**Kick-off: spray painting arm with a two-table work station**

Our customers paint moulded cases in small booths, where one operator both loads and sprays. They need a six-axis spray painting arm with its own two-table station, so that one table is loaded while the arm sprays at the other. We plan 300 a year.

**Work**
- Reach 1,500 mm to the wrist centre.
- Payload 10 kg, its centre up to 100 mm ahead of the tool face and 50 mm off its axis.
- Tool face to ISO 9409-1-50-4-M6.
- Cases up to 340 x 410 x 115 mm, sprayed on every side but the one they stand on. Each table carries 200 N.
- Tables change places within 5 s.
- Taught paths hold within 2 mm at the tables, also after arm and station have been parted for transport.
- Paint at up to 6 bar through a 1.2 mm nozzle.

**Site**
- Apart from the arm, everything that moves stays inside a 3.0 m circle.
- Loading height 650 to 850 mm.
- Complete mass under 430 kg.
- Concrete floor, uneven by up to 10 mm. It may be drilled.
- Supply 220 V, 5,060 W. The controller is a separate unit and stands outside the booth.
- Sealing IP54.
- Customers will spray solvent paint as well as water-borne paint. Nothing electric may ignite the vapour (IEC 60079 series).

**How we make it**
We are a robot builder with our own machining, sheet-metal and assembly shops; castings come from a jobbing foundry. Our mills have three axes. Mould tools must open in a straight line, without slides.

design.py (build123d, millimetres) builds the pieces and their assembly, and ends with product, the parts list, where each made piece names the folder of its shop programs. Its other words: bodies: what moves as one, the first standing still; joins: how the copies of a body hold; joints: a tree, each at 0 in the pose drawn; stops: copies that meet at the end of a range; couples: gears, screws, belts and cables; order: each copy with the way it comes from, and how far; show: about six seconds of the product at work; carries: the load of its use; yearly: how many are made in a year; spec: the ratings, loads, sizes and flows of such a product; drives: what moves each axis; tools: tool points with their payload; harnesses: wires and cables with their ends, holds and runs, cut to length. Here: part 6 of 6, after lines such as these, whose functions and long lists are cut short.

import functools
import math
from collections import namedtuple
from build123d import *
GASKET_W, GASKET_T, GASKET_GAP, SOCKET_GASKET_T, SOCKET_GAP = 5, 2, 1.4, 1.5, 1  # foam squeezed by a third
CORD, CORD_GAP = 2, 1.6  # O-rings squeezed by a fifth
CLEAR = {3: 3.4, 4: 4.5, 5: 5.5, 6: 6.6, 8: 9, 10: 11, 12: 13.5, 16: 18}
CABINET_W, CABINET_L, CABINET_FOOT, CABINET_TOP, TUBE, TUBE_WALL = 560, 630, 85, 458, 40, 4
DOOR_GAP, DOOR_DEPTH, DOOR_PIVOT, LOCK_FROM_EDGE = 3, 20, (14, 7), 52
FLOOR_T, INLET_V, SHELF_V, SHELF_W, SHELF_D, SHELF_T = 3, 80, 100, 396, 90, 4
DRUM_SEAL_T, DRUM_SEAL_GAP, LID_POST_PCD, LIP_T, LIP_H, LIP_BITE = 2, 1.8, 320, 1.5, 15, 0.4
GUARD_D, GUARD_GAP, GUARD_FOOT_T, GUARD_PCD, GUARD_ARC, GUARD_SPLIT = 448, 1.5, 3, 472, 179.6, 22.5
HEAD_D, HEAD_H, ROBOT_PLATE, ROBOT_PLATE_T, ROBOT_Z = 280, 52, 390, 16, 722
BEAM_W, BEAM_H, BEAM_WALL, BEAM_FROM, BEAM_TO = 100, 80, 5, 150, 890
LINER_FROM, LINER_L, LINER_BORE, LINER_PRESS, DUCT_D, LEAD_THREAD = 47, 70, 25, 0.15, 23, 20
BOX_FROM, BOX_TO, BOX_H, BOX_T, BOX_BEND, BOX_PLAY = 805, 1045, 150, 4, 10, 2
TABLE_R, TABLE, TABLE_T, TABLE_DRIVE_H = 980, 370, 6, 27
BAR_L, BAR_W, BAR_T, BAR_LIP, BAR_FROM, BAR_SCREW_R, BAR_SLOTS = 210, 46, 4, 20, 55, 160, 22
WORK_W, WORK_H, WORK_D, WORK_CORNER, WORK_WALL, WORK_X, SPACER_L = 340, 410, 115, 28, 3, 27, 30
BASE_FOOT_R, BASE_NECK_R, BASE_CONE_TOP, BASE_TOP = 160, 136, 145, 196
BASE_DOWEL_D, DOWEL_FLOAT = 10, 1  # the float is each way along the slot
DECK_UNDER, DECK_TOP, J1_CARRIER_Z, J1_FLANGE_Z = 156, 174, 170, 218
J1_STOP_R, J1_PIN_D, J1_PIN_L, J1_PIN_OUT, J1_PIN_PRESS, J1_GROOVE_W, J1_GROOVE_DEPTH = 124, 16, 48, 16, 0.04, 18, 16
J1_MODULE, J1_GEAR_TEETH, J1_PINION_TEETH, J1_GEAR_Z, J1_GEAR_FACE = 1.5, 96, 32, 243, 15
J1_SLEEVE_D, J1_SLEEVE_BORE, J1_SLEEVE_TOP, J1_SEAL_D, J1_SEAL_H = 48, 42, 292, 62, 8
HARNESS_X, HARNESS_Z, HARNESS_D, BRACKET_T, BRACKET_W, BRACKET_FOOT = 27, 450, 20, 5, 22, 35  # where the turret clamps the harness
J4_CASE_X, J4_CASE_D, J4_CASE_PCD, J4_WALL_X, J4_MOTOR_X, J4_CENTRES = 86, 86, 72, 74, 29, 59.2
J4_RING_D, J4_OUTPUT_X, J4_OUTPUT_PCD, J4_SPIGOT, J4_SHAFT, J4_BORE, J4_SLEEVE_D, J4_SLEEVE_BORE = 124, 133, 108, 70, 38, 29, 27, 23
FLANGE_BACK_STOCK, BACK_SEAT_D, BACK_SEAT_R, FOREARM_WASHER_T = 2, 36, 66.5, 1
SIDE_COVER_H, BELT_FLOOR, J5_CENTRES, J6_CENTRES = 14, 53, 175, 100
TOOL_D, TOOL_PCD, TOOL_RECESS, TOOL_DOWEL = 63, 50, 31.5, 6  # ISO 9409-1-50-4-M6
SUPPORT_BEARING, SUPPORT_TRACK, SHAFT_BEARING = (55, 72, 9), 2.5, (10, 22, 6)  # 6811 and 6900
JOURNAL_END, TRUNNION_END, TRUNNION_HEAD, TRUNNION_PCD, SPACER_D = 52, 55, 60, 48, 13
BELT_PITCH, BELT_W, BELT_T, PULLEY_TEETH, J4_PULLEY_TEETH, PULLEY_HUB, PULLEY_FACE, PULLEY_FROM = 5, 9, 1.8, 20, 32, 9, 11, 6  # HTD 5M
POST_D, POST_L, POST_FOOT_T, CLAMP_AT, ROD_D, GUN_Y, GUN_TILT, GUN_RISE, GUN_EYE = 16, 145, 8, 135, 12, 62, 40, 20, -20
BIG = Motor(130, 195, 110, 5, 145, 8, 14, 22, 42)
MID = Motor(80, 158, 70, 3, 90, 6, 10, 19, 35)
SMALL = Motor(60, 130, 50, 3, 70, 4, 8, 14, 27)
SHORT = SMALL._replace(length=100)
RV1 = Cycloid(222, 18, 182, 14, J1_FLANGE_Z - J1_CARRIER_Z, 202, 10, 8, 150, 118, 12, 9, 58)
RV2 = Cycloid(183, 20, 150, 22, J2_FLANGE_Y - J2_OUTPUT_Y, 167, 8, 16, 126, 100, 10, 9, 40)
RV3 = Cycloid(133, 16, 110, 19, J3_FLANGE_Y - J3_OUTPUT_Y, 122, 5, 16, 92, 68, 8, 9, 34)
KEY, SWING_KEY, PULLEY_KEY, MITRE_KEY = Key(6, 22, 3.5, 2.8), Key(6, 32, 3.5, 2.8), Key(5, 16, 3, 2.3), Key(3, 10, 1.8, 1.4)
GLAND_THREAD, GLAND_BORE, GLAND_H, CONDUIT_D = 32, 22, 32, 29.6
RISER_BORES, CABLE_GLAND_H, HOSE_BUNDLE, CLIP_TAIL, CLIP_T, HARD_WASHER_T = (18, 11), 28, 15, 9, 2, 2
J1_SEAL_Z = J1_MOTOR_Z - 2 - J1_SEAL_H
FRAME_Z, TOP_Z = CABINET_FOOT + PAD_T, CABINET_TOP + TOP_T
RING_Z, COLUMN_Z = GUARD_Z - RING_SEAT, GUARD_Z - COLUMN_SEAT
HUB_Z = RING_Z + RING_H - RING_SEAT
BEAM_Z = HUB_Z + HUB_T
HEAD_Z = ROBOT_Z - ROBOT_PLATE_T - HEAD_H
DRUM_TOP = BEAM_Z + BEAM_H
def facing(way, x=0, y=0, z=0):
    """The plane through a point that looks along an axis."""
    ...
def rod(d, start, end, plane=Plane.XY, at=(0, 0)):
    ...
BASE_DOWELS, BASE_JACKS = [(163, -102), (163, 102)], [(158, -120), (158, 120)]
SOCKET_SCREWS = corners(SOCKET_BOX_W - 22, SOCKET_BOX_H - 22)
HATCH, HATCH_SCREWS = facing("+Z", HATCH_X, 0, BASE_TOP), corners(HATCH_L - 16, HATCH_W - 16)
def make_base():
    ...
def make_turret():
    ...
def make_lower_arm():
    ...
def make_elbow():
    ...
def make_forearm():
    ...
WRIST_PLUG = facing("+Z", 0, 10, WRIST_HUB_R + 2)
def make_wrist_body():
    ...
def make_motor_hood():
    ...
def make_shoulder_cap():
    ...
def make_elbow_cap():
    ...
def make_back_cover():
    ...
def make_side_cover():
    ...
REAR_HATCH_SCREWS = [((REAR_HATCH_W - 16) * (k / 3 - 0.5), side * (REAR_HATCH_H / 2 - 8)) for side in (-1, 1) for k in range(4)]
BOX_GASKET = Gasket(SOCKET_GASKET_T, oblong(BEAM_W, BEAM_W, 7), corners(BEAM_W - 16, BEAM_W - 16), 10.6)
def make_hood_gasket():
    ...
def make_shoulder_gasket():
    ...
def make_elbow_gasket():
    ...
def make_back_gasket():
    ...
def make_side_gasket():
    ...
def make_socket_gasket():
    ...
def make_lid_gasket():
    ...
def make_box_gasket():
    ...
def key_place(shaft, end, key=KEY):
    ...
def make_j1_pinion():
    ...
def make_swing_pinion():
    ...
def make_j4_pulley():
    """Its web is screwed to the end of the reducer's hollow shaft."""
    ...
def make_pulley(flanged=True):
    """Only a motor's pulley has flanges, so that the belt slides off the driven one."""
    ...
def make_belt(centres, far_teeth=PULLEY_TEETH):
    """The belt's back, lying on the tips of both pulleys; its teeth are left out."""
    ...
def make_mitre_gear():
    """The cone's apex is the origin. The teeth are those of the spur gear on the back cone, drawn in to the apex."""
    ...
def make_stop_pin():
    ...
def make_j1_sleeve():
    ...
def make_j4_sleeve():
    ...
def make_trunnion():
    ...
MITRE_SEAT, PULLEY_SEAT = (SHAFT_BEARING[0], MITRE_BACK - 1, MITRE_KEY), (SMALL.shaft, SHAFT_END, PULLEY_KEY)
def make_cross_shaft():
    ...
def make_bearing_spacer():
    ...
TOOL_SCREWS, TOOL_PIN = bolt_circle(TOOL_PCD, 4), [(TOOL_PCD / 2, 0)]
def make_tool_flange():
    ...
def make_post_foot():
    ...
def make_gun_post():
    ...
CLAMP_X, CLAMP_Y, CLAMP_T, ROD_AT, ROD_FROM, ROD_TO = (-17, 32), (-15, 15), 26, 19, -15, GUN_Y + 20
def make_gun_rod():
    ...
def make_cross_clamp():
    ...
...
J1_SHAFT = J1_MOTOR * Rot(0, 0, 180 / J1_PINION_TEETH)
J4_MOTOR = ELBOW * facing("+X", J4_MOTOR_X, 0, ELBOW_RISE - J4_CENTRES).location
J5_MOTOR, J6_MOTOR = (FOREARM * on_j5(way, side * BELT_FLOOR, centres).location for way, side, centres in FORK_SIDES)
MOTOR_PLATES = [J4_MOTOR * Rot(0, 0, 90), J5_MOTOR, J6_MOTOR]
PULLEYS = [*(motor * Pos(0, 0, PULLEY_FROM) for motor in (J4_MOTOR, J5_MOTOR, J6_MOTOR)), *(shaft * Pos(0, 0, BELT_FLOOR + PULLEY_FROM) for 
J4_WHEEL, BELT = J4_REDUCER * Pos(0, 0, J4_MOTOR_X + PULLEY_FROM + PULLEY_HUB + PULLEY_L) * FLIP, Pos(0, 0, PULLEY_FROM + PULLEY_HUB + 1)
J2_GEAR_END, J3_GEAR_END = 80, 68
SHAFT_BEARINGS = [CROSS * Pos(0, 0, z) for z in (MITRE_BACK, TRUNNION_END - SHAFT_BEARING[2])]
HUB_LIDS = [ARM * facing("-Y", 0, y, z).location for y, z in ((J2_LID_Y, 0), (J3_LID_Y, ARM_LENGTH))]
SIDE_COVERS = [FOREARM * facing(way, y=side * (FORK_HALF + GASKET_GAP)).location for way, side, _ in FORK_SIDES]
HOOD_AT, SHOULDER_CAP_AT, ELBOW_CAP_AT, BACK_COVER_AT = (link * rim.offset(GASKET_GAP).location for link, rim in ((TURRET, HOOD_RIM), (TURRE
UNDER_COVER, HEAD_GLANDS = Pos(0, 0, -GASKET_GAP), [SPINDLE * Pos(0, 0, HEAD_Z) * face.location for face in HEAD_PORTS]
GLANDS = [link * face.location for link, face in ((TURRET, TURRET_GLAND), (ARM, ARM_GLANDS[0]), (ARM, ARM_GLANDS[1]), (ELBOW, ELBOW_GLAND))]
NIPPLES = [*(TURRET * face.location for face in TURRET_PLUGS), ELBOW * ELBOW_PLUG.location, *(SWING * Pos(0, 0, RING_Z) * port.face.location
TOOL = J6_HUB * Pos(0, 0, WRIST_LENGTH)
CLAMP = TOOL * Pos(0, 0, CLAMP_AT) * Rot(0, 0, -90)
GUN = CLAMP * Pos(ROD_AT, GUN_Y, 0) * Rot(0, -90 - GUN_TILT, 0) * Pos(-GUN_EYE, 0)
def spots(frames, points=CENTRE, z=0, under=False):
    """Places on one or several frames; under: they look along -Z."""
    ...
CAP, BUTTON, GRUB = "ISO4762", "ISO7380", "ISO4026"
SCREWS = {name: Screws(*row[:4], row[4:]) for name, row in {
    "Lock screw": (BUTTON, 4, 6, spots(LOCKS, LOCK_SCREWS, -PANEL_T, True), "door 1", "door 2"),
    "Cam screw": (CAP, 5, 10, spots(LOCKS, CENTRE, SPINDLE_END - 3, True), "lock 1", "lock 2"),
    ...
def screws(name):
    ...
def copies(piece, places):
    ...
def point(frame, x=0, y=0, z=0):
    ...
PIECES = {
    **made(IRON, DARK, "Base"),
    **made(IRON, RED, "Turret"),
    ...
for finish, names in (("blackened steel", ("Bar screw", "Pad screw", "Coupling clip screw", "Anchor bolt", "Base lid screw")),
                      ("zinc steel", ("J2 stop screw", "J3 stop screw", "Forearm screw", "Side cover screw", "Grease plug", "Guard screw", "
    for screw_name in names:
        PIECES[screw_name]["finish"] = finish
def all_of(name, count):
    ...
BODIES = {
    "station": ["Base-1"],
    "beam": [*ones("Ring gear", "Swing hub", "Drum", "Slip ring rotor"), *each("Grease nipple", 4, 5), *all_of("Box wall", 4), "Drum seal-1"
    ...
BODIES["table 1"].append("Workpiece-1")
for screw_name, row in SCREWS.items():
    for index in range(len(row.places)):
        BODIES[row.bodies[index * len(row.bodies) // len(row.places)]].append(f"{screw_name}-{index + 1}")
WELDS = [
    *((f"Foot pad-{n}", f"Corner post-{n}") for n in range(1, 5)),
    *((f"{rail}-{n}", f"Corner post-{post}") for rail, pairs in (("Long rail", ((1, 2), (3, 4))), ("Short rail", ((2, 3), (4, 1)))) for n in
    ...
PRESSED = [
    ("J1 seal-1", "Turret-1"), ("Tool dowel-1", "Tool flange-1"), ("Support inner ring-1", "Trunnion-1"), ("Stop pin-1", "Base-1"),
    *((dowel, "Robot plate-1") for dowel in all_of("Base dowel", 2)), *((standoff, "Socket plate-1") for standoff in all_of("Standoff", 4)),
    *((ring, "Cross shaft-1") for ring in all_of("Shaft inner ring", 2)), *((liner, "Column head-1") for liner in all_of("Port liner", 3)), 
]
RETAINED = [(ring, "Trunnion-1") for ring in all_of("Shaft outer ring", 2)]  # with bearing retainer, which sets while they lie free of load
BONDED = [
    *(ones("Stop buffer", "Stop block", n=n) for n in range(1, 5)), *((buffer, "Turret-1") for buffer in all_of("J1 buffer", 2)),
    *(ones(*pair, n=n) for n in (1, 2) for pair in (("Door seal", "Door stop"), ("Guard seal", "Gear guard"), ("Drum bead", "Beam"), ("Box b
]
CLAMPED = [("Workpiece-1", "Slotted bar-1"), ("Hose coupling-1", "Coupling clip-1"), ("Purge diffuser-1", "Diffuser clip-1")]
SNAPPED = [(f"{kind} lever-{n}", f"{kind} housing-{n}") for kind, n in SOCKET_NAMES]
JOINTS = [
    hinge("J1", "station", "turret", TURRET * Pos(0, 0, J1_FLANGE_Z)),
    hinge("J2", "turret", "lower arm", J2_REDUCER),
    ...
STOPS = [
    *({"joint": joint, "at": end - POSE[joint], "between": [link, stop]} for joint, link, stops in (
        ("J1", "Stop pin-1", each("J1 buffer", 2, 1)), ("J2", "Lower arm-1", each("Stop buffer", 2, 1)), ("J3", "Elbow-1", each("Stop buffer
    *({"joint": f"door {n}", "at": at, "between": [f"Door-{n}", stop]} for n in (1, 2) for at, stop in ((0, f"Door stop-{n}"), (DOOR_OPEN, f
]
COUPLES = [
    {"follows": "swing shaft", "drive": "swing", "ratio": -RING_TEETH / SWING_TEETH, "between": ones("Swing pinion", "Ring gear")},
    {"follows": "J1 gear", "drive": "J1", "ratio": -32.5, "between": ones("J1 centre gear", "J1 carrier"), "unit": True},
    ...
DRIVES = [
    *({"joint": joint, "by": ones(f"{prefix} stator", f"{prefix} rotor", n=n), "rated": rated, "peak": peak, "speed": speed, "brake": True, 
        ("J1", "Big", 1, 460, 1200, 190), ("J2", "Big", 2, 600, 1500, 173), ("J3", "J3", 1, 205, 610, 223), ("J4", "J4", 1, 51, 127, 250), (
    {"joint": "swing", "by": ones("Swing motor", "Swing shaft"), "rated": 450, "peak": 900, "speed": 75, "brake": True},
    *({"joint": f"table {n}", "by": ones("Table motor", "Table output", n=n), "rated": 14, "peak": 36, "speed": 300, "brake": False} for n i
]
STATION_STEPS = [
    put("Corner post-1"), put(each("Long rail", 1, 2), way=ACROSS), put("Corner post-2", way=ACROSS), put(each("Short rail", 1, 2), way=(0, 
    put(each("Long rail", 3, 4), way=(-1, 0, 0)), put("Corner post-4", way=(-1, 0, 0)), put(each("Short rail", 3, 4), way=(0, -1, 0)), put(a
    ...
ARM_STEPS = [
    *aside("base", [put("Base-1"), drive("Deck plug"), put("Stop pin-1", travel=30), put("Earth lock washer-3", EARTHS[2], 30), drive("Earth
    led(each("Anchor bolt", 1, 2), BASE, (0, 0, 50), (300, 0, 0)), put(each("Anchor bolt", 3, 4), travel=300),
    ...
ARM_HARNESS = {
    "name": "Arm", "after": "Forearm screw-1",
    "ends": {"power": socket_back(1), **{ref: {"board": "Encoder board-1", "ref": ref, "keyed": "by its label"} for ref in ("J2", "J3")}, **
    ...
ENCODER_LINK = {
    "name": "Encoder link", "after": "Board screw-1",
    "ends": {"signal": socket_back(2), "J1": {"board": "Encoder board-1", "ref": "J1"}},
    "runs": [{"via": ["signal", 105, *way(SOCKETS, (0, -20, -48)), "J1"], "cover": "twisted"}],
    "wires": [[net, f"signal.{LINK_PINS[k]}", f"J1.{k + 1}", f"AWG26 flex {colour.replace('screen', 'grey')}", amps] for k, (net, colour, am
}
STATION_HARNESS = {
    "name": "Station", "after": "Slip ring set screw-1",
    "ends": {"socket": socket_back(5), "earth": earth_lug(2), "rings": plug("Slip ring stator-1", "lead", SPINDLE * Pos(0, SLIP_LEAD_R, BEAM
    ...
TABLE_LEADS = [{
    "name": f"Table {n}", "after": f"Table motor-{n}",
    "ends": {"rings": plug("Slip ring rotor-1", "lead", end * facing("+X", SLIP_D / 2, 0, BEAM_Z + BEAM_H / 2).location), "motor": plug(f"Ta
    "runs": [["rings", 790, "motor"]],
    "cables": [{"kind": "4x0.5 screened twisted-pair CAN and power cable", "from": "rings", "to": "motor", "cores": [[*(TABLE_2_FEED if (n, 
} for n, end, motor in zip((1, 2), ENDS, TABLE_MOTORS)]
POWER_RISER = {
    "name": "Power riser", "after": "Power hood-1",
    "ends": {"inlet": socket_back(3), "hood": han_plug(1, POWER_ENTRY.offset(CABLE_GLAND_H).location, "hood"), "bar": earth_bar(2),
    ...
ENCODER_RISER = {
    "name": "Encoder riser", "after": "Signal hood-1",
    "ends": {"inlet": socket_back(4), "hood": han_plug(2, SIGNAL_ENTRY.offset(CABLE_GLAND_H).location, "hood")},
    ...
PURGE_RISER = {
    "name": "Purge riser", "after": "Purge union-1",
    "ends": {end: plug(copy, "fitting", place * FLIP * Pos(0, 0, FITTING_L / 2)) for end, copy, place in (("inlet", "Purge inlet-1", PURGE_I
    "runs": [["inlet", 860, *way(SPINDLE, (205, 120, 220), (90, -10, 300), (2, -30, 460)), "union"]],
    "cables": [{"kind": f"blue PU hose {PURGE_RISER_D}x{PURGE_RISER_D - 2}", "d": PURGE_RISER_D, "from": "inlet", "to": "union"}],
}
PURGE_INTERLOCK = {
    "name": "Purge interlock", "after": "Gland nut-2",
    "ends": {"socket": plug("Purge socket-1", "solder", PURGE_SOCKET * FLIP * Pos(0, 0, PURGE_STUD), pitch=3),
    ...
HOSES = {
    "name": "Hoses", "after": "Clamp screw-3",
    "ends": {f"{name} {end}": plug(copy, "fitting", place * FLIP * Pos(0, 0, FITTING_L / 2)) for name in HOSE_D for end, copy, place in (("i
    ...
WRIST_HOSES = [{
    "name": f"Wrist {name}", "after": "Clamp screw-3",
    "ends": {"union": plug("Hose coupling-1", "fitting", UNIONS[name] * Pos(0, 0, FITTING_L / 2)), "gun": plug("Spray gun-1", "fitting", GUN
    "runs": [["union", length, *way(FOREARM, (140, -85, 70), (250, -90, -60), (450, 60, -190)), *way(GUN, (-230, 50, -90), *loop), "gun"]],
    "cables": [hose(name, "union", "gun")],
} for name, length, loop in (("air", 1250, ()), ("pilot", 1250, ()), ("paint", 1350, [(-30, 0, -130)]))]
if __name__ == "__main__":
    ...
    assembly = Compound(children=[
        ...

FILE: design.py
        *copies(make_nut(GLAND_THREAD, 41, 7), spots([DUCT_GLAND, PURGE_VALVE], z=-FLOOR_T, under=True)),  # Gland nut
        LEAD_GLAND * make_lead_gland(),  # Lead gland-1
        SPINDLE * Pos(0, 0, COLUMN_Z) * make_column_bush(),  # Column bush-1
        *copies(make_floor_anchor(), spots(CORNERS, [TIE_DOWN])),  # Floor anchor
        *copies(make_washer(24, 13, ANCHOR_WASHER_T), spots(CORNERS, [TIE_DOWN], FRAME_Z + FLOOR_T)),  # Anchor washer
        *copies(make_nut(12, 18, 10.8), spots(CORNERS, [TIE_DOWN], CABINET_FOOT, True) + spots(CORNERS, [TIE_DOWN], FRAME_Z + FLOOR_T + ANCHOR_WASHER_T)),  # Anchor nut
        SPINDLE * Pos(0, 0, CABINET_TOP) * make_top_plate(),  # Top plate-1
        *copies(make_foot(), spots(CORNERS, [(TUBE / 2, TUBE / 2)])),  # Levelling foot
        *copies(make_foot_nut(), spots(CORNERS, [(TUBE / 2, TUBE / 2)], CABINET_FOOT, True)),  # Foot nut
        *copies(make_door(), DOORS),  # Door
        *copies(make_washer(14, DOOR_PIN_D + 0.2, DOOR_GAP), DOOR_PINS[::2]),  # Door washer
        *copies(make_door_pin(), DOOR_PINS),  # Door pin
        *copies(make_lock_case(), LOCKS),  # Lock case
        *copies(make_lock_handle(), LOCKS),  # Lock handle
        *copies(make_lock_cam(), spots(LOCKS, z=SPINDLE_END)),  # Lock cam
        SPINDLE * Pos(0, 0, TOP_Z) * make_foot_plate(),  # Foot plate-1
        SPINDLE * Pos(0, 0, RING_Z) * make_ring_inner(),  # Slewing ring-1
        SWING * Pos(0, 0, RING_Z) * make_ring_gear(),  # Ring gear-1
        SWING_MOTOR * make_swing_motor(),  # Swing motor-1
        SWING_SHAFT * make_swing_shaft(),  # Swing shaft-1
        SWING_SHAFT * key_place(BIG.shaft, SWING_END, SWING_KEY) * make_key(SWING_KEY),  # Swing key-1
        SWING_SHAFT * Pos(0, 0, SWING_COLLAR) * make_swing_pinion(),  # Swing pinion-1
        SPINDLE * Pos(0, 0, COLUMN_Z) * make_column(),  # Column-1
        SWING * Pos(0, 0, HUB_Z) * make_swing_hub(),  # Swing hub-1
        SWING * Pos(0, 0, HUB_Z) * make_drum(),  # Drum-1
        *copies(make_guard_foot(), [guard * Rot(0, 0, GUARD_SPLIT) for guard in GUARDS]),  # Guard foot
        *copies(make_gear_guard(), [guard * Rot(0, 0, GUARD_START) for guard in GUARDS]),  # Gear guard
        *copies(make_guard_seal(), [guard * Rot(0, 0, GUARD_START) for guard in GUARDS]),  # Guard seal
        SPINDLE * Pos(0, 0, BEAM_Z) * make_slip_stator(),  # Slip ring stator-1
        SWING * Pos(0, 0, BEAM_Z) * make_slip_rotor(),  # Slip ring rotor-1
        *copies(make_beam(), spots(ENDS, z=BEAM_Z + BEAM_H / 2)),  # Beam
        *copies(make_nut_plate(), spots(ENDS, z=BEAM_Z + BEAM_WALL)),  # Nut plate
        *copies(make_clamp_plate(), spots(ENDS, z=BEAM_Z + BEAM_WALL)),  # Clamp plate
        *copies(make_box_floor(), spots(ENDS, z=BEAM_Z - BOX_T)),  # Box floor
        *copies(make_box_wall(), BOX_WALLS),  # Box wall
        *copies(make_box_bead(), spots(ENDS, z=BEAM_Z)),  # Box bead
        *copies(make_box_gasket(), HAND_HOLES),  # Box gasket
        *copies(make_box_cover(), spots(HAND_HOLES, z=SOCKET_GAP)),  # Box cover
        *copies(make_box_top(), [motor * Rot(0, 180, 0) for motor in TABLE_MOTORS]),  # Box top
        *copies(make_table_motor(), TABLE_MOTORS),  # Table motor
        *copies(make_table_output(), TABLE_SHAFTS),  # Table output
        *copies(make_work_plate(), TABLES),  # Work plate
        *copies(make_bar_spacer(), BARS),  # Bar spacer
        *copies(make_slotted_bar(), spots(BARS, [(BAR_FROM, 0)], WORK_WALL)),  # Slotted bar
        TABLES[0] * Pos(WORK_X, 0, TABLE_T) * make_workpiece(),  # Workpiece-1
        *copies(make_drum_bead(), spots(ENDS, z=BEAM_Z)),  # Drum bead
        *copies(make_lid_post(), spots(SWING, LID_POSTS, BEAM_Z)),  # Lid post
        SWING * Pos(0, 0, DRUM_TOP + DRUM_SEAL_GAP - DRUM_SEAL_T) * make_drum_seal(),  # Drum seal-1
        *copies(make_drum_lid(), spots(ENDS, z=DRUM_TOP + DRUM_SEAL_GAP)),  # Drum lid
        *copies(make_port_liner(), spots(HEAD_GLANDS, z=LINER_FROM - HEAD_D / 2)),  # Port liner
        SPINDLE * Pos(0, 0, HEAD_Z) * make_column_head(),  # Column head-1
        BASE * Pos(0, 0, -ROBOT_PLATE_T) * make_robot_plate(),  # Robot plate-1
        *copies(unit(rod(BASE_DOWEL_D, 0, 30)), spots(BASE, BASE_DOWELS, -ROBOT_PLATE_T)),  # Base dowel
        BASE * make_base(),  # Base-1
        SOCKETS * Pos(0, 0, -SOCKET_GAP) * make_socket_gasket(),  # Socket gasket-1
        *copies(make_washer(10, 5.3, SOCKET_GAP), spots(SOCKETS, SOCKET_SCREWS, -SOCKET_GAP) + spots(BASE * HATCH.location, HATCH_SCREWS) + spots(HATCH_AT, REAR_HATCH_SCREWS) + spots(HAND_HOLES, BOX_GASKET.screws)),  # Gasket spacer
        BASE * HATCH.location * make_lid_gasket(),  # Lid gasket-1
        BASE_LID * FLIP * make_base_lid(),  # Base lid-1
        BASE * Pos(-J1_STOP_R, 0, BASE_TOP + J1_PIN_OUT - J1_PIN_L) * make_stop_pin(),  # Stop pin-1
        *copies(make_j1_buffer(), J1_BUFFERS),  # J1 buffer
        SOCKETS * make_socket_plate(),  # Socket plate-1
        SOCKET_PLACES[4] * make_socket_housing(STATION_HAN),  # Socket housing-1
        *copies(make_socket_housing(POWER_HAN), SOCKET_PLACES[0:4:2]),  # Power housing
        *copies(make_socket_housing(SIGNAL_HAN), SOCKET_PLACES[1:4:2]),  # Signal housing
        SOCKET_PLACES[4] * make_socket_lever(STATION_HAN),  # Socket lever-1
        *copies(make_socket_lever(POWER_HAN), SOCKET_PLACES[0:4:2]),  # Power lever
        *copies(make_socket_lever(SIGNAL_HAN), SOCKET_PLACES[1:4:2]),  # Signal lever
        SOCKET_PLACES[4] * make_socket_insert(STATION_HAN, 7, 6),  # Socket insert-1
        *copies(make_socket_insert(POWER_HAN, 14, 3), SOCKET_PLACES[0:4:2]),  # Power insert
        *copies(make_socket_insert(SIGNAL_HAN, 4, 6), SOCKET_PLACES[1:4:2]),  # Signal insert
        SOCKET_PLACES[0] * make_hood(POWER_HAN, POWER_ENTRY, 36),  # Power hood-1
        SOCKET_PLACES[1] * make_hood(SIGNAL_HAN, SIGNAL_ENTRY, 24),  # Signal hood-1
        *copies(make_washer(4.2, 3, STANDOFF_L), spots(BOARD, BOARD_SCREWS, -STANDOFF_L)),  # Standoff
        *copies(make_washer(8, 4.3, 1), EARTHS),  # Earth lock washer
        BOARD * make_encoder_board(),  # Encoder board-1
        BASE * Pos(0, 0, J1_CARRIER_Z - 4) * make_j1_sleeve(),  # J1 sleeve-1
        BASE * Pos(0, 0, J1_CARRIER_Z - 4 - CORD_GAP / 2) * make_o_ring(57),  # J1 O-ring-1
        J1_CARRIER * make_cycloid_carrier(RV1),  # J1 carrier-1
        J1_REDUCER * make_cycloid_case(RV1),  # J1 case-1
        TURRET * Pos(0, 0, J1_GEAR_Z) * make_centre_gear(),  # J1 centre gear-1
        TURRET * make_turret(),  # Turret-1
        TURRET * Pos(0, 0, J1_SEAL_Z) * make_washer(J1_SEAL_D, J1_SLEEVE_D, J1_SEAL_H),  # J1 seal-1
        *copies(make_stator(BIG), (J1_MOTOR, J2_MOTOR)),  # Big stator
        *copies(make_brake(BIG), (J1_MOTOR, J2_MOTOR)),  # Big brake
        *copies(make_encoder(BIG), (J1_MOTOR, J2_MOTOR)),  # Big encoder
        *copies(make_rotor(BIG), (J1_SHAFT, J2_MOTOR)),  # Big rotor
        *copies(make_key(), [at * key_place(motor.shaft, motor.reach) for at, motor in ((J1_SHAFT, BIG), (J2_MOTOR, BIG), (J3_MOTOR, MID))]),  # Key
        J1_SHAFT * Pos(0, 0, BIG.reach + 1) * FLIP * make_j1_pinion(),  # J1 pinion-1
        *copies(make_washer(30, CLEAR[6], 3), [place * Pos(0, 0, -3) for place in SCREWS["Pinion screw"].places]),  # End washer
        J2_REDUCER * make_cycloid_case(RV2),  # J2 case-1
        J2_CARRIER * make_cycloid_carrier(RV2),  # J2 carrier-1
        J2_MOTOR * make_input_gear(BIG, RV2, J2_GEAR_END),  # J2 input gear-1
        *copies(make_stop_block(), HANDED_BLOCKS),  # Stop block
        *copies(make_stop_buffer(), HANDED_BLOCKS),  # Stop buffer
        HOOD_AT * UNDER_COVER * make_hood_gasket(),  # Hood gasket-1
        HOOD_AT * make_motor_hood(),  # Motor hood-1
        SHOULDER_CAP_AT * UNDER_COVER * make_shoulder_gasket(),  # Shoulder gasket-1
        SHOULDER_CAP_AT * make_shoulder_cap(),  # Shoulder cap-1
        ARM * make_lower_arm(),  # Lower arm-1
        *copies(make_washer(18, 10.5, HARD_WASHER_T), spots(SCREWS["J2 carrier screw"].places, z=-HARD_WASHER_T)),  # J2 washer
        *copies(make_washer(15, 8.4, HARD_WASHER_T), spots(SCREWS["J3 carrier screw"].places, z=-HARD_WASHER_T)),  # J3 washer
        HUB_LIDS[0] * make_j2_hub_lid(),  # J2 hub lid-1
        HUB_LIDS[1] * make_j3_hub_lid(),  # J3 hub lid-1

        *copies(make_gland(), GLANDS),  # Conduit gland
        HEAD_GLANDS[0] * make_cable_gland(RISER_BORES[0]),  # Power gland-1
        HEAD_GLANDS[1] * make_cable_gland(RISER_BORES[1]),  # Signal gland-1
        HEAD_GLANDS[2] * make_cable_gland(HOSE_BUNDLE),  # Hose gland-1
        *copies(make_clip(HOSE_BUNDLE), CLIPS),  # Hose clip
        BRACKET * make_harness_bracket(),  # Harness bracket-1
        HARNESS_CLIP * make_clip(HARNESS_D),  # Harness clip-1
        COUPLING_CLIP * make_clip(COUPLING_D, 6),  # Coupling clip-1
        COUPLING * make_hose_coupling(),  # Hose coupling-1
        *copies(make_nipple(), NIPPLES),  # Grease nipple
        ELBOW * make_elbow(),  # Elbow-1
        J3_REDUCER * make_cycloid_case(RV3),  # J3 case-1
        J3_CARRIER * make_cycloid_carrier(RV3),  # J3 carrier-1
        J3_MOTOR * make_input_gear(MID, RV3, J3_GEAR_END),  # J3 input gear-1
        J3_MOTOR * make_stator(MID),  # J3 stator-1
        J3_MOTOR * make_brake(MID),  # J3 brake-1
        J3_MOTOR * make_encoder(MID),  # J3 encoder-1
        J3_MOTOR * make_rotor(MID),  # J3 rotor-1
        ELBOW_CAP_AT * UNDER_COVER * make_elbow_gasket(),  # Elbow gasket-1
        ELBOW_CAP_AT * make_elbow_cap(),  # Elbow cap-1
        J4_REDUCER * make_j4_case(),  # J4 case-1
        J4_REDUCER * make_j4_input(),  # J4 input-1
        J4_RING * make_j4_output(),  # J4 output-1
        J4_WHEEL * make_j4_pulley(),  # J4 pulley-1
        J4_MOTOR * make_stator(SMALL),  # J4 stator-1
        J4_MOTOR * make_brake(SMALL),  # J4 brake-1
        J4_MOTOR * make_encoder(SMALL),  # J4 encoder-1
        J4_MOTOR * make_rotor(SMALL),  # J4 rotor-1
        *copies(make_motor_plate(), MOTOR_PLATES),  # Motor plate
        *copies(make_pulley(), PULLEYS[:3]),  # Pulley
        *copies(make_pulley(False), PULLEYS[3:]),  # Driven pulley
        *copies(make_key(PULLEY_KEY), [pulley * key_place(SMALL.shaft, SMALL.reach - PULLEY_FROM, PULLEY_KEY) for pulley in PULLEYS]),  # Pulley key
        MOTOR_PLATES[0] * BELT * make_belt(J4_CENTRES, J4_PULLEY_TEETH),  # J4 belt-1
        BACK_COVER_AT * UNDER_COVER * make_back_gasket(),  # Back gasket-1
        BACK_COVER_AT * make_back_cover(),  # Back cover-1
        J4_RING * Pos(0, 0, J4_OUTPUT_X + 6) * FLIP * make_j4_sleeve(),  # J4 sleeve-1
        J4_RING * Pos(0, 0, J4_OUTPUT_X + 6 + CORD_GAP / 2) * make_o_ring(65),  # J4 O-ring-1
        FOREARM * make_forearm(),  # Forearm-1
        *copies(make_washer(10, 5.3, FOREARM_WASHER_T), spots(SCREWS["Forearm screw"].places, z=-FOREARM_WASHER_T)),  # Forearm washer
        *copies(make_stator(SHORT), (J5_MOTOR, J6_MOTOR)),  # Wrist stator
        *copies(make_brake(SHORT), (J5_MOTOR, J6_MOTOR)),  # Wrist brake
        *copies(make_encoder(SHORT), (J5_MOTOR, J6_MOTOR)),  # Wrist encoder
        *copies(make_rotor(SHORT), (J5_MOTOR, J6_MOTOR)),  # Wrist rotor
        J5_MOTOR * BELT * make_belt(J5_CENTRES),  # J5 belt-1
        J6_MOTOR * BELT * make_belt(J6_CENTRES),  # J6 belt-1
        *copies(make_side_cover(), SIDE_COVERS),  # Side cover
        *copies(make_side_gasket(), spots(SIDE_COVERS, z=-GASKET_GAP)),  # Side gasket
        J5_REDUCER * make_j5_case(),  # J5 case-1
        J5_REDUCER * make_j5_input(),  # J5 input-1
        J5_HUB * make_j5_output(),  # J5 output-1
        WRIST * make_wrist_body(),  # Wrist body-1
        WRIST * WRIST_PLUG.location * make_screw(BUTTON, 8, 10),  # Grease plug-1
        CROSS * make_trunnion(),  # Trunnion-1
        CROSS * Pos(0, 0, JOURNAL_END - SUPPORT_BEARING[2]) * make_bearing_ring(SUPPORT_BEARING, False, SUPPORT_TRACK),  # Support inner ring-1
        CROSS * Pos(0, 0, JOURNAL_END - SUPPORT_BEARING[2]) * make_bearing_ring(SUPPORT_BEARING, True, SUPPORT_TRACK),  # Support outer ring-1
        *copies(make_bearing_ring(SHAFT_BEARING, False), SHAFT_BEARINGS),  # Shaft inner ring
        *copies(make_bearing_ring(SHAFT_BEARING, True), SHAFT_BEARINGS),  # Shaft outer ring
        CROSS * make_cross_shaft(),  # Cross shaft-1
        CROSS * make_bearing_spacer(),  # Bearing spacer-1
        *copies(make_key(MITRE_KEY), [shaft * key_place(*MITRE_SEAT) for shaft in (CROSS, J6_SHAFT)]),  # Mitre key
        *copies(make_mitre_gear(), (CROSS, J6_SHAFT)),  # Mitre gear
        J6_REDUCER * make_j6_case(),  # J6 case-1
        J6_SHAFT * make_j6_input(),  # J6 input-1
        J6_HUB * make_j6_output(),  # J6 output-1
        TOOL * make_tool_flange(),  # Tool flange-1
        TOOL * Pos(*TOOL_PIN[0], -6) * unit(rod(TOOL_DOWEL, 0, 12)),  # Tool dowel-1
        TOOL * make_post_foot(),  # Post foot-1
        TOOL * Pos(0, 0, POST_FOOT_T) * make_gun_post(),  # Gun post-1
        CLAMP * make_cross_clamp(),  # Cross clamp-1
        CLAMP * facing("+Y", ROD_AT).location * make_gun_rod(),  # Gun rod-1
        GUN * make_spray_gun(),  # Spray gun-1
        *screws("Lock screw"),  # Lock screw
        *screws("Cam screw"),  # Cam screw
        *screws("Ring bolt"),  # Ring bolt
        *screws("Column bolt"),  # Column bolt
        *screws("Swing motor screw"),  # Swing motor screw
        *screws("Pinion screw"),  # Pinion screw
        *screws("Hub bolt"),  # Hub bolt
        *screws("Guard screw"),  # Guard screw
        *screws("Top plate screw"),  # Top plate screw
        *screws("Box earth screw"),  # Box earth screw
        *screws("Slip ring screw"),  # Slip ring screw
        *screws("Slip ring set screw"),  # Slip ring set screw
        *screws("Beam bolt"),  # Beam bolt
        *screws("Box screw"),  # Box screw
        *screws("Table motor screw"),  # Table motor screw
        *screws("Drum lid screw"),  # Drum lid screw
        *screws("Box cover screw"),  # Box cover screw
        *screws("Hatch screw"),  # Hatch screw
        *screws("Shelf screw"),  # Shelf screw
        *screws("Earth bar screw"),  # Earth bar screw
        *screws("Bracket screw"),  # Bracket screw
        *screws("Harness clip screw"),  # Harness clip screw
        *screws("Coupling clip screw"),  # Coupling clip screw
        *screws("Diffuser clip screw"),  # Diffuser clip screw
        *screws("Eye plug"),  # Eye plug
        *screws("Table screw"),  # Table screw
        *screws("Bar screw"),  # Bar screw
        *screws("Head bolt"),  # Head bolt
        *screws("Anchor bolt"),  # Anchor bolt
        *screws("J1 case screw"),  # J1 case screw
        *screws("J1 carrier screw"),  # J1 carrier screw
        *screws("J1 motor screw"),  # J1 motor screw
        *screws("J2 case screw"),  # J2 case screw
        *screws("J2 carrier screw"),  # J2 carrier screw
        *screws("J2 gear screw"),  # J2 gear screw
        *screws("J2 motor screw"),  # J2 motor screw
        *screws("J3 case screw"),  # J3 case screw
        *screws("J3 carrier screw"),  # J3 carrier screw
        *screws("J3 gear screw"),  # J3 gear screw
        *screws("J3 motor screw"),  # J3 motor screw
        *screws("J4 case screw"),  # J4 case screw
        *screws("Forearm screw"),  # Forearm screw
        *screws("Small motor screw"),  # Small motor screw
        *screws("Motor plate screw"),  # Motor plate screw
        *screws("Pulley screw"),  # Pulley screw
        *screws("J4 pulley screw"),  # J4 pulley screw
        *screws("Mitre screw"),  # Mitre screw
        *screws("J5 case screw"),  # J5 case screw
        *screws("J5 output screw"),  # J5 output screw
        *screws("Trunnion screw"),  # Trunnion screw
        *screws("J6 case screw"),  # J6 case screw
        *screws("Flange screw"),  # Flange screw
        *screws("Post screw"),  # Post screw
        *screws("Clamp screw"),  # Clamp screw
        *screws("J2 stop screw"),  # J2 stop screw
        *screws("J3 stop screw"),  # J3 stop screw
        *screws("Pad screw"),  # Pad screw
        *screws("Base lid screw"),  # Base lid screw
        *screws("Clip screw"),  # Clip screw
        *screws("Hood screw"),  # Hood screw
        *screws("Shoulder cap screw"),  # Shoulder cap screw
        *screws("Elbow cap screw"),  # Elbow cap screw
        *screws("Back cover screw"),  # Back cover screw
        *screws("Side cover screw"),  # Side cover screw
        *screws("Deck plug"),  # Deck plug
        *screws("Outlet plug"),  # Outlet plug
        *screws("Hub plug"),  # Hub plug
        *screws("Hub lid screw"),  # Hub lid screw
        *screws("Socket screw"),  # Socket screw
        *screws("Earth screw"),  # Earth screw
        *screws("Board screw"),  # Board screw
        *screws("Socket plate screw"),  # Socket plate screw
    ])

product = {
    "name": "Six-axis spray painting arm on a swing-beam station",
    "yearly": 300,
    "pieces": PIECES,
    "bodies": BODIES,
    "joins": [*([*pair, "weld"] for pair in WELDS), *([*pair, "press"] for pair in PRESSED), *([*pair, "glue"] for pair in RETAINED + BONDED), *([*pair, "snap"] for pair in SNAPPED), *([*pair, "clamp"] for pair in CLAMPED)],
    "joints": JOINTS,
    "stops": STOPS,
    "couples": COUPLES,
    "drives": DRIVES,
    "harnesses": [ARM_HARNESS, ENCODER_LINK, STATION_HARNESS, *TABLE_LEADS, POWER_RISER, ENCODER_RISER, PURGE_RISER, PURGE_INTERLOCK, HOSES, *WRIST_HOSES],
    "tools": [{"on": "Tool flange-1", "at": point(TOOL), "payload_kg": 10}],
    "carries": [{"on": [plate], "newtons": 200} for plate in all_of("Work plate", 2)],  # an estimate
    "order": [*STATION_STEPS, *ARM_STEPS],
    "show": [
        {"move": {"J1": -22, "J2": -8, "J3": -14, "J4": 25, "J5": 22, "J6": -25}, "seconds": 1.2},
        {"move": {"J1": 6, "J4": -25, "J6": 25}, "seconds": 0.9},
        {"move": {"J2": -22, "J3": -20, "J5": 50}, "seconds": 0.6},
        {"move": {"J1": -22, "J4": 25, "J6": -25}, "seconds": 0.9},
        {"move": {"J1": -8, "J2": -8, "J3": -14, "J4": 0, "J5": 22, "J6": 0, "table 1": 180}, "seconds": 1.3},
        {"move": {"J1": 0, "J2": 0, "J3": 0, "J5": 0}, "seconds": 0.6},
        {"move": {"swing": 177, "table 2": 90}, "seconds": 3.8},
    ],
    "spec": {"grams": 387000, "volts": 220, "watts": 5060, "ip": 54, "mates": [["Tool flange-1", "PCD 50"]],
             "flows": [{"of": "paint", "bar": 6, "in": point(GUN * GUN_PORTS["paint"].location, z=-2), "out": point(GUN, 49, 0, GUN_RISE), "bore": 1.2}]},
}
